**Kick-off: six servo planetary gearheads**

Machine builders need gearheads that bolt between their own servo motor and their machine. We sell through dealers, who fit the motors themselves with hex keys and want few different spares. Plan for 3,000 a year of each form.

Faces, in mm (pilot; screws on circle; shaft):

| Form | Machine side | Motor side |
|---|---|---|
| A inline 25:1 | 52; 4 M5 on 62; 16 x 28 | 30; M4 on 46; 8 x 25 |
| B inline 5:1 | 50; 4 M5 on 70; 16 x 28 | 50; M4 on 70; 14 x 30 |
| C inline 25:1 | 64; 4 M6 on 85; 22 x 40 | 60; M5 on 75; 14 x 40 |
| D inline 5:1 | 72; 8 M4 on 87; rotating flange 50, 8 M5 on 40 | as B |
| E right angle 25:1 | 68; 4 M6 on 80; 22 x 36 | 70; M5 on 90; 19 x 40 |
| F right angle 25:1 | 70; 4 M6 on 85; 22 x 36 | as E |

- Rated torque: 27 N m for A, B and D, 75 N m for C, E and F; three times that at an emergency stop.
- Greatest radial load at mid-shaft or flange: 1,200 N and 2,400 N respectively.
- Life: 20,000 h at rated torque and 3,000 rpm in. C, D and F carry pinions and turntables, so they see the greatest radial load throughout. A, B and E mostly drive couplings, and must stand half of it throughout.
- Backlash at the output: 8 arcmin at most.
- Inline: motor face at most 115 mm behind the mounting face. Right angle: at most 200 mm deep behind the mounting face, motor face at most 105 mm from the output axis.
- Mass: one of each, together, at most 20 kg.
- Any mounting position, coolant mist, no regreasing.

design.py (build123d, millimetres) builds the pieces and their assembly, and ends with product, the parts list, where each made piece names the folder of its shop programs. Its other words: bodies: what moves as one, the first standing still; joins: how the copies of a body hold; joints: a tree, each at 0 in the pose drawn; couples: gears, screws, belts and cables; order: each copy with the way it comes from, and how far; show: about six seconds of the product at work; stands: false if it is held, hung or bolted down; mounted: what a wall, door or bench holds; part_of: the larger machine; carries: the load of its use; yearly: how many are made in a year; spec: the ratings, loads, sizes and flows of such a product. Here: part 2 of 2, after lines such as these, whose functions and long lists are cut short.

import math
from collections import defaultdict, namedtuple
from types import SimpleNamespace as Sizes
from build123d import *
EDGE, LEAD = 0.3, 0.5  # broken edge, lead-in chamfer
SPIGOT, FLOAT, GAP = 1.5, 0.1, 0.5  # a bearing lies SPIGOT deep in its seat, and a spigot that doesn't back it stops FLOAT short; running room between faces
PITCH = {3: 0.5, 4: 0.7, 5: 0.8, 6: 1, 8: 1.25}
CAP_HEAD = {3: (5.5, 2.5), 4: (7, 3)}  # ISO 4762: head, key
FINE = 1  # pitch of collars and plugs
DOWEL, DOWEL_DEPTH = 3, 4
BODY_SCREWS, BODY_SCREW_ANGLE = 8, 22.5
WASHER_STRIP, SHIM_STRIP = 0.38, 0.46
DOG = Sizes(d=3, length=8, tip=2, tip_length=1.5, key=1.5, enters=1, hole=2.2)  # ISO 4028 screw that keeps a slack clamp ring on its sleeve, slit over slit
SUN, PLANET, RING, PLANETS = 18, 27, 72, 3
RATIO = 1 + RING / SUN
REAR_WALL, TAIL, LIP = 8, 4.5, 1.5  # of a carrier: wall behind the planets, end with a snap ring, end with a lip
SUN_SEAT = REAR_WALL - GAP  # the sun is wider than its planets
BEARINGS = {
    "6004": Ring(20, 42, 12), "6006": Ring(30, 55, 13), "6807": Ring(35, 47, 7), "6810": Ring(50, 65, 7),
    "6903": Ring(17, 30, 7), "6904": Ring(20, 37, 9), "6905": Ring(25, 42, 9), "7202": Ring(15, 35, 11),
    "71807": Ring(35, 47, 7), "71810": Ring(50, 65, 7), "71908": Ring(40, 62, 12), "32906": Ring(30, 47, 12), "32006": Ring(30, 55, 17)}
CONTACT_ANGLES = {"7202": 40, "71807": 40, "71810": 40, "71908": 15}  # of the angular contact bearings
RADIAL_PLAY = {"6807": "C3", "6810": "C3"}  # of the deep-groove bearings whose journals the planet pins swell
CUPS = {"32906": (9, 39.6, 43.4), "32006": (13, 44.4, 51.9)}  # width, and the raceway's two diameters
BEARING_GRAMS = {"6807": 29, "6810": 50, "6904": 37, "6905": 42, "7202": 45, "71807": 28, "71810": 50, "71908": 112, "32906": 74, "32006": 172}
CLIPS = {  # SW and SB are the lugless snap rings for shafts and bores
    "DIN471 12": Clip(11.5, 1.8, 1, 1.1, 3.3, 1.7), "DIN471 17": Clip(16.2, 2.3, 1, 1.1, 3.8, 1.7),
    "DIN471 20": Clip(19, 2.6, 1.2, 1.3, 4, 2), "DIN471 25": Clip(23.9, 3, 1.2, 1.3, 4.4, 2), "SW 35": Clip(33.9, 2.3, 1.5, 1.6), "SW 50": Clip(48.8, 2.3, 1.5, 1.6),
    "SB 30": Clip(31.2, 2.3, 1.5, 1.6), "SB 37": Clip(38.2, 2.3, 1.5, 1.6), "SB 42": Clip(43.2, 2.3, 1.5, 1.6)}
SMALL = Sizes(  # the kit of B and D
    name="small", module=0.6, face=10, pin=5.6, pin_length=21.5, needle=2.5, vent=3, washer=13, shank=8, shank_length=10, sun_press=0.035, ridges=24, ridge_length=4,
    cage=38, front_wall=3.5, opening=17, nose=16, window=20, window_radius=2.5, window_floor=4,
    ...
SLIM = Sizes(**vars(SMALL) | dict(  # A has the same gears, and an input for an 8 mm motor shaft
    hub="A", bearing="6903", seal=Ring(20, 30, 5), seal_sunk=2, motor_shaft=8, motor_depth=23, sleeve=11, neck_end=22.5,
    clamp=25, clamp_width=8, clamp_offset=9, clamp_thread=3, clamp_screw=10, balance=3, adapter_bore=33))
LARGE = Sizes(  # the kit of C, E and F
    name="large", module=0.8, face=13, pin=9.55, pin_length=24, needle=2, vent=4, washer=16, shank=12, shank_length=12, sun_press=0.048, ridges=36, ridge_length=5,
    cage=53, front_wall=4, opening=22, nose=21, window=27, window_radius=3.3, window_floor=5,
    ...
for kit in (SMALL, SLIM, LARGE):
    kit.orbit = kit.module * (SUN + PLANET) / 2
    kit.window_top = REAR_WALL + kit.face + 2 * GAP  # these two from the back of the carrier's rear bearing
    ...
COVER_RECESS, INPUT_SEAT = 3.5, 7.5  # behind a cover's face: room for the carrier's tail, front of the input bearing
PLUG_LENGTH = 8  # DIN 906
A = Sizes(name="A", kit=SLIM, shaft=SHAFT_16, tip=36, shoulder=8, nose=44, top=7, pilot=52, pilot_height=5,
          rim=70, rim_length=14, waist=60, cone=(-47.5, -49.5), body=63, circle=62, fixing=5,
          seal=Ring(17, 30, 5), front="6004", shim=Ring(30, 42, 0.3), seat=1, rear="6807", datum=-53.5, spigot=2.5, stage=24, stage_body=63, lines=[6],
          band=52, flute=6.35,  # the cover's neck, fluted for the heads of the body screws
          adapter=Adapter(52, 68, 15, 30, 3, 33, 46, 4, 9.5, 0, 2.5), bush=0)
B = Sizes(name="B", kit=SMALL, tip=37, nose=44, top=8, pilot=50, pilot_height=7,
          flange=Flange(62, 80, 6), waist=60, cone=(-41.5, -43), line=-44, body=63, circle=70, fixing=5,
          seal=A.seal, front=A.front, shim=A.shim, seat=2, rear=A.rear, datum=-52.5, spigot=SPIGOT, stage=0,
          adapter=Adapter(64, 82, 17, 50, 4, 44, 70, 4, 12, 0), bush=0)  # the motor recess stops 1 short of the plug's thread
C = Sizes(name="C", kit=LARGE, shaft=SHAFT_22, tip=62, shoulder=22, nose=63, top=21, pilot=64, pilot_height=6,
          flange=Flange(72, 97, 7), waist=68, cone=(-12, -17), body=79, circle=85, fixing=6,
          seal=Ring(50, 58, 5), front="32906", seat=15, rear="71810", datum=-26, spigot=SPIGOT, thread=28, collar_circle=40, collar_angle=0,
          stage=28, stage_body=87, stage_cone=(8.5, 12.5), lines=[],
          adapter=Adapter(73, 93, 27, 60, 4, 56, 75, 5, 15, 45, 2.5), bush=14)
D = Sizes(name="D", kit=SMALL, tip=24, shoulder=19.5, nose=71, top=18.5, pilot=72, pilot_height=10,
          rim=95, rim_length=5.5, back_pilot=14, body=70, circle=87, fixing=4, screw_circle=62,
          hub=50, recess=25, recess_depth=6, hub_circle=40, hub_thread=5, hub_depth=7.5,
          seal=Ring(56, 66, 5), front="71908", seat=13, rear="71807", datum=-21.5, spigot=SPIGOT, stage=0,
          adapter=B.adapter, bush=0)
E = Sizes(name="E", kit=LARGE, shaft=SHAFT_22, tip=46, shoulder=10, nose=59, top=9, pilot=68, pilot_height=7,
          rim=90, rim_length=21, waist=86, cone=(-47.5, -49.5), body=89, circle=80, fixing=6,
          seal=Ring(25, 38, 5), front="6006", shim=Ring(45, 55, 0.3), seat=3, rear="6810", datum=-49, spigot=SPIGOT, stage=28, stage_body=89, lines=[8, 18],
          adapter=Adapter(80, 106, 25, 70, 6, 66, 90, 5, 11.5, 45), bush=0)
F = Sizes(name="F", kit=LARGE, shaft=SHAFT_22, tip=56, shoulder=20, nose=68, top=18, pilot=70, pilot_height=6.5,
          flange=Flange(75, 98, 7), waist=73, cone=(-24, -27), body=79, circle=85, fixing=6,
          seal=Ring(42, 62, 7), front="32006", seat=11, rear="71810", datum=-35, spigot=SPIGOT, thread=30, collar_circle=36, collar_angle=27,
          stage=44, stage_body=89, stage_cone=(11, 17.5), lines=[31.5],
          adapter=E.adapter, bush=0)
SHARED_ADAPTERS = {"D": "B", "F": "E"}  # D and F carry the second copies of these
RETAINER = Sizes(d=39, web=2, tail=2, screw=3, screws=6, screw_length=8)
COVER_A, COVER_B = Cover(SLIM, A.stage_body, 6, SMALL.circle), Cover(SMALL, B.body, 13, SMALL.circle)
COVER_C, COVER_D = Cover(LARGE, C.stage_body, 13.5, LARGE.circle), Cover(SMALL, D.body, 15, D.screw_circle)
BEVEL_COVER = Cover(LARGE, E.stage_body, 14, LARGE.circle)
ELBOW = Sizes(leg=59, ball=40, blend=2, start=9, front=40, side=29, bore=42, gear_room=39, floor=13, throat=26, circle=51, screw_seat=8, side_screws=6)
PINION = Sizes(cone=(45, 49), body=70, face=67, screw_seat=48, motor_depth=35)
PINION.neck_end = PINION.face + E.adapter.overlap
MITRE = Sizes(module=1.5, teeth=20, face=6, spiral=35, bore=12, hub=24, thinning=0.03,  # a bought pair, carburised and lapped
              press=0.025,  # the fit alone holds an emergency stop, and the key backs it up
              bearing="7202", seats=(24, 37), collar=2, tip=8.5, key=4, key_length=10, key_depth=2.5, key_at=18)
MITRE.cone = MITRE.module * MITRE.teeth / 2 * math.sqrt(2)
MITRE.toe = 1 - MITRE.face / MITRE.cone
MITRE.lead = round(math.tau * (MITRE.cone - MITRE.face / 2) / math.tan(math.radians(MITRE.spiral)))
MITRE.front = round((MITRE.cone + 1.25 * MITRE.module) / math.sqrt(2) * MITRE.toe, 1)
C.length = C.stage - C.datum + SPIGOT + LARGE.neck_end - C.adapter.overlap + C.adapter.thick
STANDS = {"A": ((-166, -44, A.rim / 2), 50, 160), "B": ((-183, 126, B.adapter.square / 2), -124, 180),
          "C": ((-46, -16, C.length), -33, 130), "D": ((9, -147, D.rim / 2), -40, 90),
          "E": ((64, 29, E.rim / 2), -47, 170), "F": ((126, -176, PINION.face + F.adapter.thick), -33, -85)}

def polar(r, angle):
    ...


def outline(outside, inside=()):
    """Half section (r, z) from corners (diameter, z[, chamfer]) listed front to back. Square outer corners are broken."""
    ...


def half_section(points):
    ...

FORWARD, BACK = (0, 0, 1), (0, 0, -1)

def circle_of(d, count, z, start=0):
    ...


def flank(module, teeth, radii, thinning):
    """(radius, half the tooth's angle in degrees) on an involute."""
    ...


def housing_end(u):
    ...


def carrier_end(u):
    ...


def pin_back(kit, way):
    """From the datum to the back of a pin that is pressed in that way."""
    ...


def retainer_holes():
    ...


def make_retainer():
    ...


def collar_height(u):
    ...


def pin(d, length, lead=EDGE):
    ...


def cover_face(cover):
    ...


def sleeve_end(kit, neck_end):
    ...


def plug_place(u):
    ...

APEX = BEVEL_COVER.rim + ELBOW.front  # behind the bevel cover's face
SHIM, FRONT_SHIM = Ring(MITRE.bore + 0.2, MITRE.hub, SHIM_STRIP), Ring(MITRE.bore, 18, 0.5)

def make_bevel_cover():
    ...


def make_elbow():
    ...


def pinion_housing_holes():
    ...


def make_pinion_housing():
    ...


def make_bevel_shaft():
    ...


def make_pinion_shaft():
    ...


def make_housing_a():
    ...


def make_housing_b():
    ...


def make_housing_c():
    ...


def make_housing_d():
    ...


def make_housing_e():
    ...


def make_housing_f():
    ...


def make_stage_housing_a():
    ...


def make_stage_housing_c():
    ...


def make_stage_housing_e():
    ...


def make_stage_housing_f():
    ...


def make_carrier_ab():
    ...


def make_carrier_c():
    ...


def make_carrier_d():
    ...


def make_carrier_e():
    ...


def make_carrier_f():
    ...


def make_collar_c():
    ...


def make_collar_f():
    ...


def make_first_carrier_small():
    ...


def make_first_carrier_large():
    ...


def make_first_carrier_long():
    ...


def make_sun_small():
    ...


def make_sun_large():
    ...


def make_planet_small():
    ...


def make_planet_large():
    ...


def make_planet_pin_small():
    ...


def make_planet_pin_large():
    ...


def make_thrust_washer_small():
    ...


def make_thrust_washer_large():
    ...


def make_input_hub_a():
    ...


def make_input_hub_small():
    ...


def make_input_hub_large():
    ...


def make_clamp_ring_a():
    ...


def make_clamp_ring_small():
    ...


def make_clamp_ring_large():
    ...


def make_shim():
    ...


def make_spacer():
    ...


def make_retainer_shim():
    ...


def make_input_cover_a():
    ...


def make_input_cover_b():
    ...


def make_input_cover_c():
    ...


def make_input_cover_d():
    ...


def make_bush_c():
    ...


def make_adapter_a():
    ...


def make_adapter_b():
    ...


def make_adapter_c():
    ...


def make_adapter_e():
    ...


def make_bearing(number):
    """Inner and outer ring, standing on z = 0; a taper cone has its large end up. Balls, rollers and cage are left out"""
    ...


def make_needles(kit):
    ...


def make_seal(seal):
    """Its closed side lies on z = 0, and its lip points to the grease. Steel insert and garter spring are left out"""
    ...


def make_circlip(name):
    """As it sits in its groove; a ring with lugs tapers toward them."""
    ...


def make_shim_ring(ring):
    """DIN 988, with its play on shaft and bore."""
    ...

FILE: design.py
def make_mitre_gear(hand):
    """Its apex is the origin, and the middle of one tooth gap lies on +X. hand: 1 right, -1 left."""
    m, cone, back, lean = MITRE.module, MITRE.cone, MITRE.seats[0] - SHIM_STRIP, hand * math.tan(math.radians(MITRE.spiral))
    tip, root = (((cone + h) / math.sqrt(2), (cone - h) / math.sqrt(2)) for h in (m, -1.6 * m))
    toe, middle = (tip[0] * MITRE.toe, tip[1] * MITRE.toe), (1 + MITRE.toe) / 2
    side = [polar(r, 180 / (MITRE.teeth * math.sqrt(2)) - half) for r, half in
            flank(m, MITRE.teeth * math.sqrt(2), [cone + h * m for h in (-1.2, -0.75, 0.1, 1.2)], MITRE.thinning)]
    flanks = [[Vector(x - cone, way * y + lean * (math.hypot(cone, x - cone, y) - cone)) for x, y in side] for way in (1, -1)]
    with BuildPart() as gap:
        for size in (middle + k * (1.05 - middle) / 2 for k in range(-2, 3)):
            right, left = ([point * size for point in points] for points in flanks)
            out = polar(1, math.degrees(math.sqrt(2) * lean * math.log(size / middle)))
            with BuildSketch(Plane(Vector(*out, 1).normalized() * cone * size, (*out, -1), (*out, 1))):
                with BuildLine():
                    Polyline(left[1], left[0], right[0], right[1])
                    ThreePointArc(*right[1:])
                    Line(right[-1], left[-1])
                    ThreePointArc(*left[:0:-1])
                make_face()
        loft()
    with BuildPart() as gear:
        revolve(half_section(outline([(MITRE.hub, back), (MITRE.hub, root[1]), (2 * root[0], root[1]), (2 * tip[0], tip[1], 0), (2 * toe[0], toe[1], 0),
                                      (2 * (sum(toe) - MITRE.front), MITRE.front)], [(MITRE.bore, back), (MITRE.bore, MITRE.front, 0)])), Axis.Z)
        with PolarLocations(0, MITRE.teeth):
            add(gap.part, mode=Mode.SUBTRACT)
        Box(MITRE.bore / 2 + MITRE.key - MITRE.key_depth + EDGE, MITRE.key, back, align=(Align.MIN, Align.CENTER, Align.MIN), mode=Mode.SUBTRACT)
    return gear.part


def make_set_screw():
    neck = DOG.tip_length - DOG.length
    with BuildPart() as screw:
        revolve(half_section(outline([(DOG.d, 0), (DOG.d, neck), (DOG.tip, neck), (DOG.tip, -DOG.length, 0.1)])), Axis.Z)
        with BuildSketch():
            RegularPolygon(DOG.key / 2, 6, major_radius=False)
        extrude(amount=-2, mode=Mode.SUBTRACT)
    return screw.part


def make_cap_screw(d, length):
    head, key = CAP_HEAD[d]
    with BuildPart() as screw:
        revolve(half_section(outline([(head, d, 0.1 * d), (head, 0, 0), (d, 0), (d, -length, 0.12 * d)])), Axis.Z)
        with BuildSketch(Plane.XY.offset(d)):
            RegularPolygon(key / 2, 6, major_radius=False)
        extrude(amount=-0.55 * d, mode=Mode.SUBTRACT)
    return screw.part


def make_plug(kit):
    """Its taper thread, which locks it in the parallel hole, is drawn parallel"""
    with BuildPart() as plug:
        revolve(half_section(outline([(kit.plug, 0, LEAD), (kit.plug, -PLUG_LENGTH, LEAD)])), Axis.Z)
        with BuildSketch():
            RegularPolygon(kit.plug_key / 2, 6, major_radius=False)
        extrude(amount=-4, mode=Mode.SUBTRACT)
    return plug.part


def make_key():
    with BuildPart() as key:
        with BuildSketch(Plane.YZ):
            SlotOverall(MITRE.key_length, MITRE.key, rotation=90)
        extrude(amount=MITRE.key)
    return key.part


# ---------------------------------------------------------------- how the pieces go together
places, bodies = defaultdict(list), defaultdict(list, housings=[])
joins, joints, couples, order = [], [], [], []


class Bench:
    """One sub-assembly along the Z of `frame`: notes each copy's place, body, joins and step."""

    def __init__(self, name, frame):
        self.name, self.frame, self.steps = name, frame, []

    def point(self, *at):
        return [round(v, 4) for v in (self.frame * Pos(*at)).position]

    def way(self, *along):
        return [round(v, 6) for v in (self.frame * Pos(*along)).position - self.frame.position]

    def copy(self, piece, at, body="housings"):
        places[piece].append(self.frame * (at if isinstance(at, Location) else Pos(0, 0, at)))
        bodies[body].append(f"{piece}-{len(places[piece])}")
        return bodies[body][-1]

    def step(self, copies, side=BACK, travel=130):
        self.steps.append({"put": copies, **({"from": self.way(*side), "travel": travel} if any("put" in s for s in self.steps) else {})})

    def put(self, piece, at, side=BACK, body="housings", **held):
        name = self.copy(piece, at, body)
        self.step([name], side)
        joins.extend([name, other, how] for how, other in held.items())
        return name

    def take(self, other, side=BACK):
        self.steps.append({"group": other.name, "steps": other.steps})
        self.step(["@" + other.name], side)

    def bearing(self, number, z, side, body):
        rings = self.copy(f"Bearing {number} inner", z, body), self.copy(f"Bearing {number} outer", z)
        self.step(list(rings), side)
        return rings

    def circlip(self, name, face, side, holder, body="housings"):
        self.put(f"Circlip {name}", face - CLIPS[name].thick * (side == BACK), side, body, snap=holder)

    def screws(self, d, length, spots, side=BACK):
        self.step([self.copy(f"Screw M{d}x{length}", Pos(at) * Rot(180 * (side == BACK), 0, 0)) for at in spots], side)

    def dowel(self, circle, face):
        self.put(f"Dowel {DOWEL}x{2 * DOWEL_DEPTH}", Pos(circle / 2, 0, face - DOWEL_DEPTH))

    def hinge(self, body, at, on="housings"):
        joints.append({"name": body, "type": "hinge", "on": on, "moves": body, "at": self.point(*at), "axis": self.way(*FORWARD)})


def seat(rings, shaft, bore):
    """An input bearing's outer ring has a transition fit, which eases in warm aluminium; shoulders and snap rings locate it. Listed as pressed"""
    joins.extend([[rings[0], shaft, "press"], [rings[1], bore, "press"]])


def seal_name(seal):
    return "Seal {}x{}x{}".format(*seal)


def fit_planets(bench, kit, datum, angle, body, cage, ring, way):
    """Three planets with needles and washers in a carrier that stands at `angle`, and their pins pressed in that `way`; gives the planets' copies."""
    planets, low = [], datum + REAR_WALL
    for k in range(PLANETS):
        turn, name = angle + 360 * k / PLANETS, f"{body} planet {k + 1}"
        at = Pos(*polar(kit.orbit, turn), 0)
        pack = Bench(name, bench.frame * at)
        planets.append(pack.put(f"Planet {kit.name}", Pos(0, 0, low + GAP) * Rot(0, 0, turn - angle * RING / PLANET), body=name))
        pack.put(f"Needles {kit.name}", low + GAP + 0.1, body=body)
        pack.put(f"Thrust washer {kit.name}", low, BACK, body)
        pack.put(f"Thrust washer {kit.name}", datum + kit.window_top - WASHER_STRIP, FORWARD, body)
        pack.hinge(name, (0, 0, low + GAP + kit.face / 2), body)
        bench.take(pack, (*polar(1, turn), 0))
        axle = bench.put(f"Planet pin {kit.name}", at * Pos(0, 0, datum + pin_back(kit, way)), (0, 0, -way[2]), body, press=cage)
        joins.append([cage, axle, "stake"])
        couples.append({"follows": name, "drive": body, "ratio": -RING / PLANET, "between": [planets[-1], ring], "planet": True})
    return planets


def fit_sun(bench, piece, datum, angle, body, holder, driven, planets):
    name = bench.put(piece, Pos(0, 0, datum + SUN_SEAT) * Rot(0, 0, angle * RATIO), FORWARD, body, press=holder)
    couples.append({"follows": body, "drive": driven, "ratio": RATIO, "between": [name, planets[0]], "planet": True})


def fit_output(bench, u, angle):
    """Housing, output carrier, main bearings and seal; gives the planets."""
    kit, body, shoulder = u.kit, f"{u.name} output", u.seat - BEARINGS[u.front].width
    case = bench.put(f"Housing {u.name}", 0)
    aside = Bench(f"{u.name} carrier", bench.frame)
    aside.hinge(body, (0, 0, shoulder))
    cage = aside.put("Carrier AB" if u in (A, B) else f"Carrier {u.name}", Pos(0, 0, B.tip - A.tip if u is B else 0) * Rot(0, 0, angle), body=body)
    if u in (C, F):
        rear = aside.bearing(u.rear, u.datum, FORWARD, body)
    elif u is D:
        front = aside.bearing(u.front, shoulder, BACK, body)
    planets = fit_planets(aside, kit, u.datum, angle, body, cage, case, FORWARD)
    if u in (C, F):  # back to back, preloaded by the collar
        bench.take(aside)
        front = bench.bearing(u.front, shoulder, FORWARD, body)
        joins.append([front[1], case, "press"])
        bench.put(f"Collar {u.name}", Pos(0, 0, u.seat) * Rot(0, 0, u.collar_angle), FORWARD, body)
    elif u is D:  # back to back, preloaded by the retainer
        bench.take(aside, FORWARD)
        rear, tail = bench.bearing(u.rear, u.datum, BACK, body), Pos(0, 0, carrier_end(u)) * Rot(0, 0, angle)
        bench.put("Retainer shim", u.datum - SHIM_STRIP, BACK, body)
        bench.put("Retainer", tail, BACK, body)
        bench.step([bench.copy(f"Screw M{RETAINER.screw}x{RETAINER.screw_length}", tail * Pos(at) * Rot(180, 0, 0), body) for at in retainer_holes().places])
    else:  # face to face, between the shim and the next spigot
        front, rear = aside.bearing(u.front, shoulder, FORWARD, body), aside.bearing(u.rear, u.datum, BACK, body)
        bench.put(f"Bearing shim {kit.name}", u.seat)
        bench.take(aside)
    joins.extend([rings[0], cage, "press"] for rings in (front, rear))
    bench.put(seal_name(u.seal), u.top, FORWARD, press=case)
    return planets


def fit_first_stage(bench, u, angle, output_planets):
    """Stage housing and first carrier; gives the planets."""
    kit, body, datum = u.kit, f"{u.name} first stage", u.datum - u.stage
    bench.dowel(kit.circle, housing_end(u))
    ring = bench.put(f"Stage housing {u.name}", housing_end(u))
    aside = Bench(f"{u.name} first carrier", bench.frame)
    aside.hinge(body, (0, 0, datum + BEARINGS[kit.rear].width / 2))
    cage = aside.put("First carrier long" if u is F else f"First carrier {kit.name}", datum, body=body)
    fit_sun(aside, f"Sun {kit.name}", u.datum, angle, body, cage, f"{u.name} output", output_planets)
    planets = fit_planets(aside, kit, datum, 0, body, cage, ring, BACK)
    rear = aside.bearing(kit.rear, datum, BACK, body)
    joins.append([rear[0], cage, "press"])
    aside.circlip(f"SW {BEARINGS[kit.rear].bore}", datum, BACK, cage, body)
    bench.take(aside)
    return planets


SLIT_DOWN = Rot(0, 0, -90)


def fit_clamp(bench, u, neck_end, body, hub, case):
    kit, end = u.kit, sleeve_end(u.kit, neck_end)
    bench.put(seal_name(kit.seal), Pos(0, 0, kit.seal_sunk - neck_end) * Rot(180, 0, 0), press=case)
    middle = Pos(0, 0, end + kit.clamp_width / 2) * SLIT_DOWN
    bench.put(f"Clamp ring {kit.hub}", middle, BACK, body, clamp=hub)
    bench.put("Set screw", middle * Pos(0, kit.sleeve / 2 - DOG.enters + DOG.length, 0) * Rot(-90, 0, 0), (1, 0, 0), body)
    bench.put(f"Screw M{kit.clamp_thread}x{kit.clamp_screw}", middle * Pos(kit.clamp_offset, kit.clamp_seat, 0) * Rot(-90, 0, 0), (1, 0, 0), body)
    if u.bush:
        bench.put(f"Bush {u.name}", Pos(0, 0, end) * SLIT_DOWN, BACK, body, clamp=hub)


def fit_adapter(bench, u, at, side):
    """`at` is the end of the neck that carries the adapter; `side` the way to the motor."""
    kit = u.kit
    bench.put(f"Adapter {SHARED_ADAPTERS.get(u.name, u.name)}", at, side)
    spots = circle_of(kit.adapter_circle, 4, -kit.adapter_web, u.adapter.screw_angle)
    bench.step([bench.copy(f"Screw M{kit.screw}x{kit.adapter_screw}", at * Pos(spot) * Rot(180, 0, 0)) for spot in spots], side)
    bench.put(f"Plug {kit.name}", at * Pos(plug_place(u)) * Rot(-90, 0, 0), tuple((at * Pos(0, 1, 0)).position - at.position))


def inline_input(frame, u, driven, planets):
    kit, body, bearing = u.kit, f"{u.name} input", BEARINGS[u.kit.bearing]
    bench = Bench(f"{u.name} cover", frame)
    bench.hinge(body, (0, 0, -INPUT_SEAT - bearing.width / 2))
    case = bench.put(f"Input cover {u.name}", 0)
    rings = bench.bearing(kit.bearing, -INPUT_SEAT - bearing.width, FORWARD, body)
    bench.circlip(f"SB {bearing.outer}", -INPUT_SEAT, FORWARD, case)
    hub = bench.put(f"Input hub {kit.hub}", SLIT_DOWN, BACK, body)
    seat(rings, hub, case)
    bench.circlip(f"DIN471 {bearing.bore}", -INPUT_SEAT, FORWARD, hub, body)
    fit_sun(bench, f"Sun {kit.name}", SPIGOT, 0 if u.stage else STANDS[u.name][2], body, hub, driven, planets)
    fit_clamp(bench, u, kit.neck_end, body, hub, case)
    return bench


def fit_bevel_shaft(bench, piece, turn, out, body, case):
    """Two bearings with their spacer, shaft, key, mitre gear between its shims, and circlip; the bench's origin is the apex, and `out` points away from it."""
    inward, width = (0, 0, -out[2]), BEARINGS[MITRE.bearing].width
    outward = turn * Rot(180 * (out == BACK), 0, 0)
    inner, outer = (z if out == FORWARD else -z - width for z in MITRE.seats)
    bench.hinge(body, (0, 0, outer + width / 2))
    far = bench.bearing(MITRE.bearing, outer, out, body)
    shaft = bench.put(piece, turn, out, body)
    seat(far, shaft, case)
    bench.put("Spacer", outward * Pos(0, 0, MITRE.seats[0] + width), inward, body)
    seat(bench.bearing(MITRE.bearing, inner, inward, body), shaft, case)
    bench.put("Shim", outward * Pos(0, 0, MITRE.seats[0] - SHIM_STRIP), inward, body)
    bench.put("Key", outward * Pos(MITRE.bore / 2 - MITRE.key_depth, 0, MITRE.key_at), tuple((turn * Pos(1, 0, 0)).position), body)
    gear = bench.put("Mitre gear right" if out == FORWARD else "Mitre gear left", outward, inward, body, press=shaft)
    bench.put("Front shim", outward * Pos(0, 0, MITRE.front - FRONT_SHIM.width), inward, body)
    bench.circlip("DIN471 12", (MITRE.front - FRONT_SHIM.width) * out[2], inward, shaft, body)
    return shaft, gear


def angled_input(bench, u, face, screws, driven, planets):
    apex = Pos(0, 0, face - APEX)
    body, wheel_side = f"{u.name} bevel shaft", Bench(f"{u.name} elbow", bench.frame * apex)
    swing = Rot(0, 0, -90 * (u is F))  # the motor lies to the right of E, and under F
    shaft, wheel = fit_bevel_shaft(wheel_side, "Bevel shaft", Rot(0, 0, 180 / MITRE.teeth), FORWARD, body, wheel_side.put("Bevel cover", APEX))
    fit_sun(wheel_side, "Sun large", APEX + SPIGOT, 0, body, shaft, driven, planets)
    wheel_side.put("Elbow", swing)
    wheel_side.screws(4, 16, circle_of(ELBOW.circle, 4, APEX - ELBOW.screw_seat, 45), FORWARD)
    bench.take(wheel_side)
    bench.screws(*screws)

    leg, side = apex * swing * Rot(0, -90, 0), tuple((swing * Pos(1, 0, 0)).position)
    motor, pinion_side = f"{u.name} input", Bench(f"{u.name} pinion housing", bench.frame * leg)
    case = pinion_side.put("Pinion housing", 0)
    shaft, pinion = fit_bevel_shaft(pinion_side, "Pinion shaft", SLIT_DOWN, BACK, motor, case)
    fit_clamp(pinion_side, u, PINION.neck_end, motor, shaft, case)
    couples.append({"follows": motor, "drive": body, "ratio": 1, "between": [pinion, wheel]})
    bench.take(pinion_side, side)
    bench.steps[-1].update(lead=-MITRE.lead, at=pinion_side.point(0, 0, 0))  # the spiral teeth twist into mesh
    bench.step([bench.copy("Screw M3x25", leg * Pos(at) * Rot(180, 0, 0)) for at in pinion_housing_holes()[1].places], side)
    fit_adapter(bench, u, leg * Pos(0, 0, -PINION.neck_end) * Rot(0, 0, 180 * (u is F)), side)


def gearhead(u, cover, screw_length):
    at, heading, angle = STANDS[u.name]
    bench = Bench(f"gearhead {u.name}", Pos(at) * Rot(0, 0, heading) * Rot(0 if u is C else 90, 0, 0))
    planets, driven = fit_output(bench, u, angle), f"{u.name} output"
    if u.stage:
        planets, driven = fit_first_stage(bench, u, angle, planets), f"{u.name} first stage"
    face = u.datum - u.stage - SPIGOT
    bench.dowel(cover.circle, face + cover_face(cover))
    screws = u.kit.screw, screw_length, circle_of(cover.circle, BODY_SCREWS, face - cover.rim, BODY_SCREW_ANGLE)
    if cover is BEVEL_COVER:
        angled_input(bench, u, face, screws, driven, planets)
    else:
        bench.take(inline_input(bench.frame * Pos(0, 0, face), u, driven, planets))
        bench.screws(*screws)
        fit_adapter(bench, u, Pos(0, 0, face - u.kit.neck_end) * Rot(0, 0, 180 * (u is C)), BACK)
    order.extend([{"group": bench.name, "steps": bench.steps}, {"put": ["@" + bench.name], "from": [0, 0, 1], "travel": 200}])
    return bench


# Each unit with its cover and the length of its eight body screws
UNITS = [(A, COVER_A, 35), (B, COVER_B, 20), (C, COVER_C, 50), (D, COVER_D, 20), (E, BEVEL_COVER, 50), (F, BEVEL_COVER, 65)]
benches = {u.name: gearhead(u, cover, screw_length) for u, cover, screw_length in UNITS}


def copies(name, piece):
    return [place * piece for place in places[name]]


if __name__ == "__main__":
    bearing = {number: make_bearing(number) for number in BEARINGS}
    assembly = Compound(children=[
        *copies("Housing A", make_housing_a()),  # Housing A
        *copies("Housing B", make_housing_b()),  # Housing B
        *copies("Housing C", make_housing_c()),  # Housing C
        *copies("Housing D", make_housing_d()),  # Housing D
        *copies("Housing E", make_housing_e()),  # Housing E
        *copies("Housing F", make_housing_f()),  # Housing F
        *copies("Adapter A", make_adapter_a()),  # Adapter A
        *copies("Adapter B", make_adapter_b()),  # Adapter B
        *copies("Adapter C", make_adapter_c()),  # Adapter C
        *copies("Adapter E", make_adapter_e()),  # Adapter E
        *copies("Bevel cover", make_bevel_cover()),  # Bevel cover
        *copies("Bevel shaft", make_bevel_shaft()),  # Bevel shaft
        *copies("Bush C", make_bush_c()),  # Bush C
        *copies("Carrier AB", make_carrier_ab()),  # Carrier AB
        *copies("Carrier C", make_carrier_c()),  # Carrier C
        *copies("Carrier D", make_carrier_d()),  # Carrier D
        *copies("Carrier E", make_carrier_e()),  # Carrier E
        *copies("Carrier F", make_carrier_f()),  # Carrier F
        *copies("Clamp ring A", make_clamp_ring_a()),  # Clamp ring A
        *copies("Clamp ring large", make_clamp_ring_large()),  # Clamp ring large
        *copies("Clamp ring small", make_clamp_ring_small()),  # Clamp ring small
        *copies("Collar C", make_collar_c()),  # Collar C
        *copies("Collar F", make_collar_f()),  # Collar F
        *copies("Elbow", make_elbow()),  # Elbow
        *copies("First carrier large", make_first_carrier_large()),  # First carrier large
        *copies("First carrier long", make_first_carrier_long()),  # First carrier long
        *copies("First carrier small", make_first_carrier_small()),  # First carrier small
        *copies("Input cover A", make_input_cover_a()),  # Input cover A
        *copies("Input cover B", make_input_cover_b()),  # Input cover B
        *copies("Input cover C", make_input_cover_c()),  # Input cover C
        *copies("Input cover D", make_input_cover_d()),  # Input cover D
        *copies("Input hub A", make_input_hub_a()),  # Input hub A
        *copies("Input hub large", make_input_hub_large()),  # Input hub large
        *copies("Input hub small", make_input_hub_small()),  # Input hub small
        *copies("Pinion housing", make_pinion_housing()),  # Pinion housing
        *copies("Pinion shaft", make_pinion_shaft()),  # Pinion shaft
        *copies("Planet large", make_planet_large()),  # Planet large
        *copies("Planet pin large", make_planet_pin_large()),  # Planet pin large
        *copies("Planet pin small", make_planet_pin_small()),  # Planet pin small
        *copies("Planet small", make_planet_small()),  # Planet small
        *copies("Retainer", make_retainer()),  # Retainer
        *copies("Retainer shim", make_retainer_shim()),  # Retainer shim
        *copies("Shim", make_shim()),  # Shim
        *copies("Spacer", make_spacer()),  # Spacer
        *copies("Stage housing A", make_stage_housing_a()),  # Stage housing A
        *copies("Stage housing C", make_stage_housing_c()),  # Stage housing C
        *copies("Stage housing E", make_stage_housing_e()),  # Stage housing E
        *copies("Stage housing F", make_stage_housing_f()),  # Stage housing F
        *copies("Sun large", make_sun_large()),  # Sun large
        *copies("Sun small", make_sun_small()),  # Sun small
        *copies("Thrust washer large", make_thrust_washer_large()),  # Thrust washer large
        *copies("Thrust washer small", make_thrust_washer_small()),  # Thrust washer small
        *copies("Bearing 32006 inner", bearing["32006"][0]),  # Bearing 32006 inner
        *copies("Bearing 32006 outer", bearing["32006"][1]),  # Bearing 32006 outer
        *copies("Bearing 32906 inner", bearing["32906"][0]),  # Bearing 32906 inner
        *copies("Bearing 32906 outer", bearing["32906"][1]),  # Bearing 32906 outer
        *copies("Bearing 6004 inner", bearing["6004"][0]),  # Bearing 6004 inner
        *copies("Bearing 6004 outer", bearing["6004"][1]),  # Bearing 6004 outer
        *copies("Bearing 6006 inner", bearing["6006"][0]),  # Bearing 6006 inner
        *copies("Bearing 6006 outer", bearing["6006"][1]),  # Bearing 6006 outer
        *copies("Bearing 6807 inner", bearing["6807"][0]),  # Bearing 6807 inner
        *copies("Bearing 6807 outer", bearing["6807"][1]),  # Bearing 6807 outer
        *copies("Bearing 6810 inner", bearing["6810"][0]),  # Bearing 6810 inner
        *copies("Bearing 6810 outer", bearing["6810"][1]),  # Bearing 6810 outer
        *copies("Bearing 6903 inner", bearing["6903"][0]),  # Bearing 6903 inner
        *copies("Bearing 6903 outer", bearing["6903"][1]),  # Bearing 6903 outer
        *copies("Bearing 6904 inner", bearing["6904"][0]),  # Bearing 6904 inner
        *copies("Bearing 6904 outer", bearing["6904"][1]),  # Bearing 6904 outer
        *copies("Bearing 6905 inner", bearing["6905"][0]),  # Bearing 6905 inner
        *copies("Bearing 6905 outer", bearing["6905"][1]),  # Bearing 6905 outer
        *copies("Bearing 71807 inner", bearing["71807"][0]),  # Bearing 71807 inner
        *copies("Bearing 71807 outer", bearing["71807"][1]),  # Bearing 71807 outer
        *copies("Bearing 71810 inner", bearing["71810"][0]),  # Bearing 71810 inner
        *copies("Bearing 71810 outer", bearing["71810"][1]),  # Bearing 71810 outer
        *copies("Bearing 71908 inner", bearing["71908"][0]),  # Bearing 71908 inner
        *copies("Bearing 71908 outer", bearing["71908"][1]),  # Bearing 71908 outer
        *copies("Bearing 7202 inner", bearing["7202"][0]),  # Bearing 7202 inner
        *copies("Bearing 7202 outer", bearing["7202"][1]),  # Bearing 7202 outer
        *copies("Bearing shim large", make_shim_ring(E.shim)),  # Bearing shim large
        *copies("Bearing shim small", make_shim_ring(A.shim)),  # Bearing shim small
        *copies("Seal 17x30x5", make_seal(A.seal)),  # Seal 17x30x5
        *copies("Seal 20x30x5", make_seal(SLIM.seal)),  # Seal 20x30x5
        *copies("Seal 24x32x5", make_seal(SMALL.seal)),  # Seal 24x32x5
        *copies("Seal 25x38x5", make_seal(E.seal)),  # Seal 25x38x5
        *copies("Seal 30x40x5", make_seal(LARGE.seal)),  # Seal 30x40x5
        *copies("Seal 42x62x7", make_seal(F.seal)),  # Seal 42x62x7
        *copies("Seal 50x58x5", make_seal(C.seal)),  # Seal 50x58x5
        *copies("Seal 56x66x5", make_seal(D.seal)),  # Seal 56x66x5
        *copies("Circlip DIN471 12", make_circlip("DIN471 12")),  # Circlip DIN471 12
        *copies("Circlip DIN471 17", make_circlip("DIN471 17")),  # Circlip DIN471 17
        *copies("Circlip DIN471 20", make_circlip("DIN471 20")),  # Circlip DIN471 20
        *copies("Circlip DIN471 25", make_circlip("DIN471 25")),  # Circlip DIN471 25
        *copies("Circlip SB 30", make_circlip("SB 30")),  # Circlip SB 30
        *copies("Circlip SB 37", make_circlip("SB 37")),  # Circlip SB 37
        *copies("Circlip SB 42", make_circlip("SB 42")),  # Circlip SB 42
        *copies("Circlip SW 35", make_circlip("SW 35")),  # Circlip SW 35
        *copies("Circlip SW 50", make_circlip("SW 50")),  # Circlip SW 50
        *copies("Dowel 3x8", pin(DOWEL, 2 * DOWEL_DEPTH)),  # Dowel 3x8
        *copies("Front shim", make_shim_ring(FRONT_SHIM)),  # Front shim
        *copies("Key", make_key()),  # Key
        *copies("Mitre gear left", make_mitre_gear(-1)),  # Mitre gear left
        *copies("Mitre gear right", make_mitre_gear(1)),  # Mitre gear right
        *copies("Needles large", make_needles(LARGE)),  # Needles large
        *copies("Needles small", make_needles(SMALL)),  # Needles small
        *copies("Plug large", make_plug(LARGE)),  # Plug large
        *copies("Plug small", make_plug(SMALL)),  # Plug small
        *copies("Set screw", make_set_screw()),  # Set screw
        *copies("Screw M3x8", make_cap_screw(3, 8)),  # Screw M3x8
        *copies("Screw M3x10", make_cap_screw(3, 10)),  # Screw M3x10
        *copies("Screw M3x20", make_cap_screw(3, 20)),  # Screw M3x20
        *copies("Screw M3x25", make_cap_screw(3, 25)),  # Screw M3x25
        *copies("Screw M3x35", make_cap_screw(3, 35)),  # Screw M3x35
        *copies("Screw M4x12", make_cap_screw(4, 12)),  # Screw M4x12
        *copies("Screw M4x16", make_cap_screw(4, 16)),  # Screw M4x16
        *copies("Screw M4x50", make_cap_screw(4, 50)),  # Screw M4x50
        *copies("Screw M4x65", make_cap_screw(4, 65)),  # Screw M4x65
    ])

# ---------------------------------------------------------------- the product
# 42CrMo4 is quenched and tempered to 34 HRC before it is cut, so no quench warps the ring teeth; the routes leave that step out
CRMO, GEAR_STEEL, ALUMINIUM, SILVER = "alloy steel 42CrMo4", "case-hardening steel 16MnCr5", "aluminium 6061-T6", "silver paint"
MADE = {"Housing": (CRMO, SILVER), "Stage housing": (CRMO, SILVER), "Retainer shim": ("spring steel", "steel"), "Retainer": ("steel C45", "steel"),
        "Carrier": (CRMO, "polished steel"), "First carrier": (CRMO, "steel"), "Collar": ("steel C45", "polished steel"),
        "Sun": (GEAR_STEEL, "steel"), "Planet pin": ("bearing steel 100Cr6", "steel"), "Planet": (GEAR_STEEL, "steel"),
        "Thrust washer": ("spring steel", "steel"), "Shim": ("spring steel", "steel"), "Spacer": ("steel C45", "steel"),
        "Input hub": (CRMO, "blackened steel"), "Pinion shaft": (CRMO, "blackened steel"), "Bevel shaft": (CRMO, "steel"),
        "Clamp ring": (CRMO, "blackened steel"), "Bush": ("steel C45", "blackened steel"),
        "Input cover": (ALUMINIUM, SILVER), "Bevel cover": (ALUMINIUM, SILVER), "Pinion housing": (ALUMINIUM, SILVER),
        "Elbow": ("aluminium A356", SILVER), "Adapter": (ALUMINIUM, "anodised aluminium")}
SHIM_RINGS = {"Front shim": FRONT_SHIM, "Bearing shim small": A.shim, "Bearing shim large": E.shim}


def thread(male, d, pitch, start, end):
    return {"male": male, "d": d, "pitch": pitch, "from": [0, 0, start], "to": [0, 0, end]}


def entry(name):
    """What a piece is made of, or what is bought for it."""
    for family, (material, finish) in MADE.items():
        if name.startswith(family):
            return {"folder": name.lower().replace(" ", "_"), "material": material, "finish": finish}
    family, _, size = name.partition(" ")
    kit = SMALL if size == "small" else LARGE
    if name in SHIM_RINGS:
        return {"bought": "shim ring DIN 988 {}x{}x{}".format(*SHIM_RINGS[name]), "material": "steel", "finish": "steel"}
    if family == "Mitre":
        return {"bought": f"spiral mitre {size} hand, module {MITRE.module}, {MITRE.teeth} teeth, bore {MITRE.bore}, carburised to 60 HRC, of a lapped pair", "material": "steel", "finish": "steel"}
    if family == "Bearing":
        number, ring = size.split()
        if number not in BEARING_GRAMS:
            return {"bought": f"BEARING {number}", "material": "steel", "finish": "steel"}
        kind = {"6": "deep-groove ball", "7": "angular contact ball", "3": "taper roller"}[number[0]]
        share = 0.65 if number in CUPS else 0.4  # of the inner ring; a cone carries its rollers
        angle = f", contact angle {CONTACT_ANGLES[number]} degrees" if number in CONTACT_ANGLES else ""
        play = f", radial clearance {RADIAL_PLAY[number]}" if number in RADIAL_PLAY else ""
        return {"bought": "{} bearing {}, {}x{}x{}{}".format(kind, number, *BEARINGS[number], angle + play), "material": "steel", "finish": "steel",
                "grams": round(BEARING_GRAMS[number] * (share if ring == "inner" else 1 - share))}
    if family == "Needles":
        count = int(math.pi / math.asin(kit.needle / (kit.pin + kit.needle)))
        return {"bought": f"needle bearing, full complement of {count} rollers {kit.needle}x{kit.face - 0.2}", "material": "steel", "finish": "steel"}
    if family == "Plug":
        return {"bought": f"hex socket plug DIN 906 M{kit.plug}x{FINE}", "material": "steel", "finish": "zinc steel", "threads": [thread(True, kit.plug, FINE, 0, -PLUG_LENGTH)]}
    return {"Seal": {"bought": f"rotary shaft seal FKM {size}", "material": "rubber FKM", "finish": "black rubber"},  # the narrow ones of C and D are moulded to order
            "Circlip": {"bought": f"retaining ring (circlip) {size}", "material": "spring steel", "finish": "blackened steel", "flexible": True},
            "Key": {"bought": f"parallel key DIN 6885 A {MITRE.key}x{MITRE.key}x{MITRE.key_length}", "material": "steel", "finish": "steel"},
            "Set": {"bought": f"dog point set screw ISO 4028 M{DOG.d}x{DOG.length}, with locking patch", "material": "steel", "finish": "blackened steel",
                    "threads": [thread(True, DOG.d, PITCH[DOG.d], 0, DOG.tip_length - DOG.length)]},
            "Screw": {"bought": f"ISO4762 {size}", "class": "12.9", "finish": "zinc steel"},  # zinc flake
            "Dowel": {"bought": f"ISO2338 {size}"}}[family]


pieces = {name: entry(name) for name in places}
for u in (C, F):
    pieces[f"Carrier {u.name}"]["threads"] = [thread(True, u.thread, FINE, u.shoulder, u.seat)]
    pieces[f"Collar {u.name}"]["threads"] = [thread(False, u.thread, FINE, 0, collar_height(u))]

# The gearheads are passive: motor, brake, encoder and their cables belong to the machine that they go into.
product = {
    "name": "Servo planetary gearheads, family of six",
    "yearly": 3000,  # of each form in this frame size
    "part_of": "servo axis of a robot or machine",
    "stands": False,
    "mounted": ["Housing A-1", "Adapter B-1", "Adapter C-1", "Housing D-1", "Housing E-1", "Adapter E-2"],
    "pieces": pieces,  # the grease filling is left out
    "bodies": bodies,  # needles and thrust washers roll and creep round their pins; they are listed with the carrier
    "joins": joins,  # threadlocker on the collars and all screws, and liquid sealant on the joint faces, are left off the list
    "joints": joints,
    "couples": couples,
    "order": order,  # needles and washers are greased onto a dummy pin as long as the window is wide; once the planet is in, the dummy is drawn out through the pin's hole, and the pin goes in and is staked
    "show": [{"move": {f"{name} output": 360 for name in benches}, "seconds": 4, "steady": True},
             {"move": {f"{name} output": 270 for name in benches}, "seconds": 1},
             {"move": {f"{name} output": 360 for name in benches}, "seconds": 1}],
    # Greatest radial loads, at mid-shaft. For 20,000 h at 3000 rpm in, the deep-groove bearings take a steady 1070 N (A), 630 N (B) and 1350 N (E).
    "carries": [{"on": [bodies[f"{u.name} output"][0]], "newtons": u.kit.radial, "way": benches[u.name].way(0, -1, 0)} for u, *_ in UNITS],
    "spec": {"grams": 19000,
             "loads": [{"joint": f"{u.name} output", "newton_metres": u.kit.torque} for u, *_ in UNITS],
             "mates": [[piece, f"PCD {circle}"] for u, *_ in UNITS for piece, circle in (
                 (f"Housing {u.name}-1", u.circle),
                 (f"Adapter {SHARED_ADAPTERS.get(u.name, u.name)}-{2 if u.name in SHARED_ADAPTERS else 1}", u.adapter.circle))]},
}
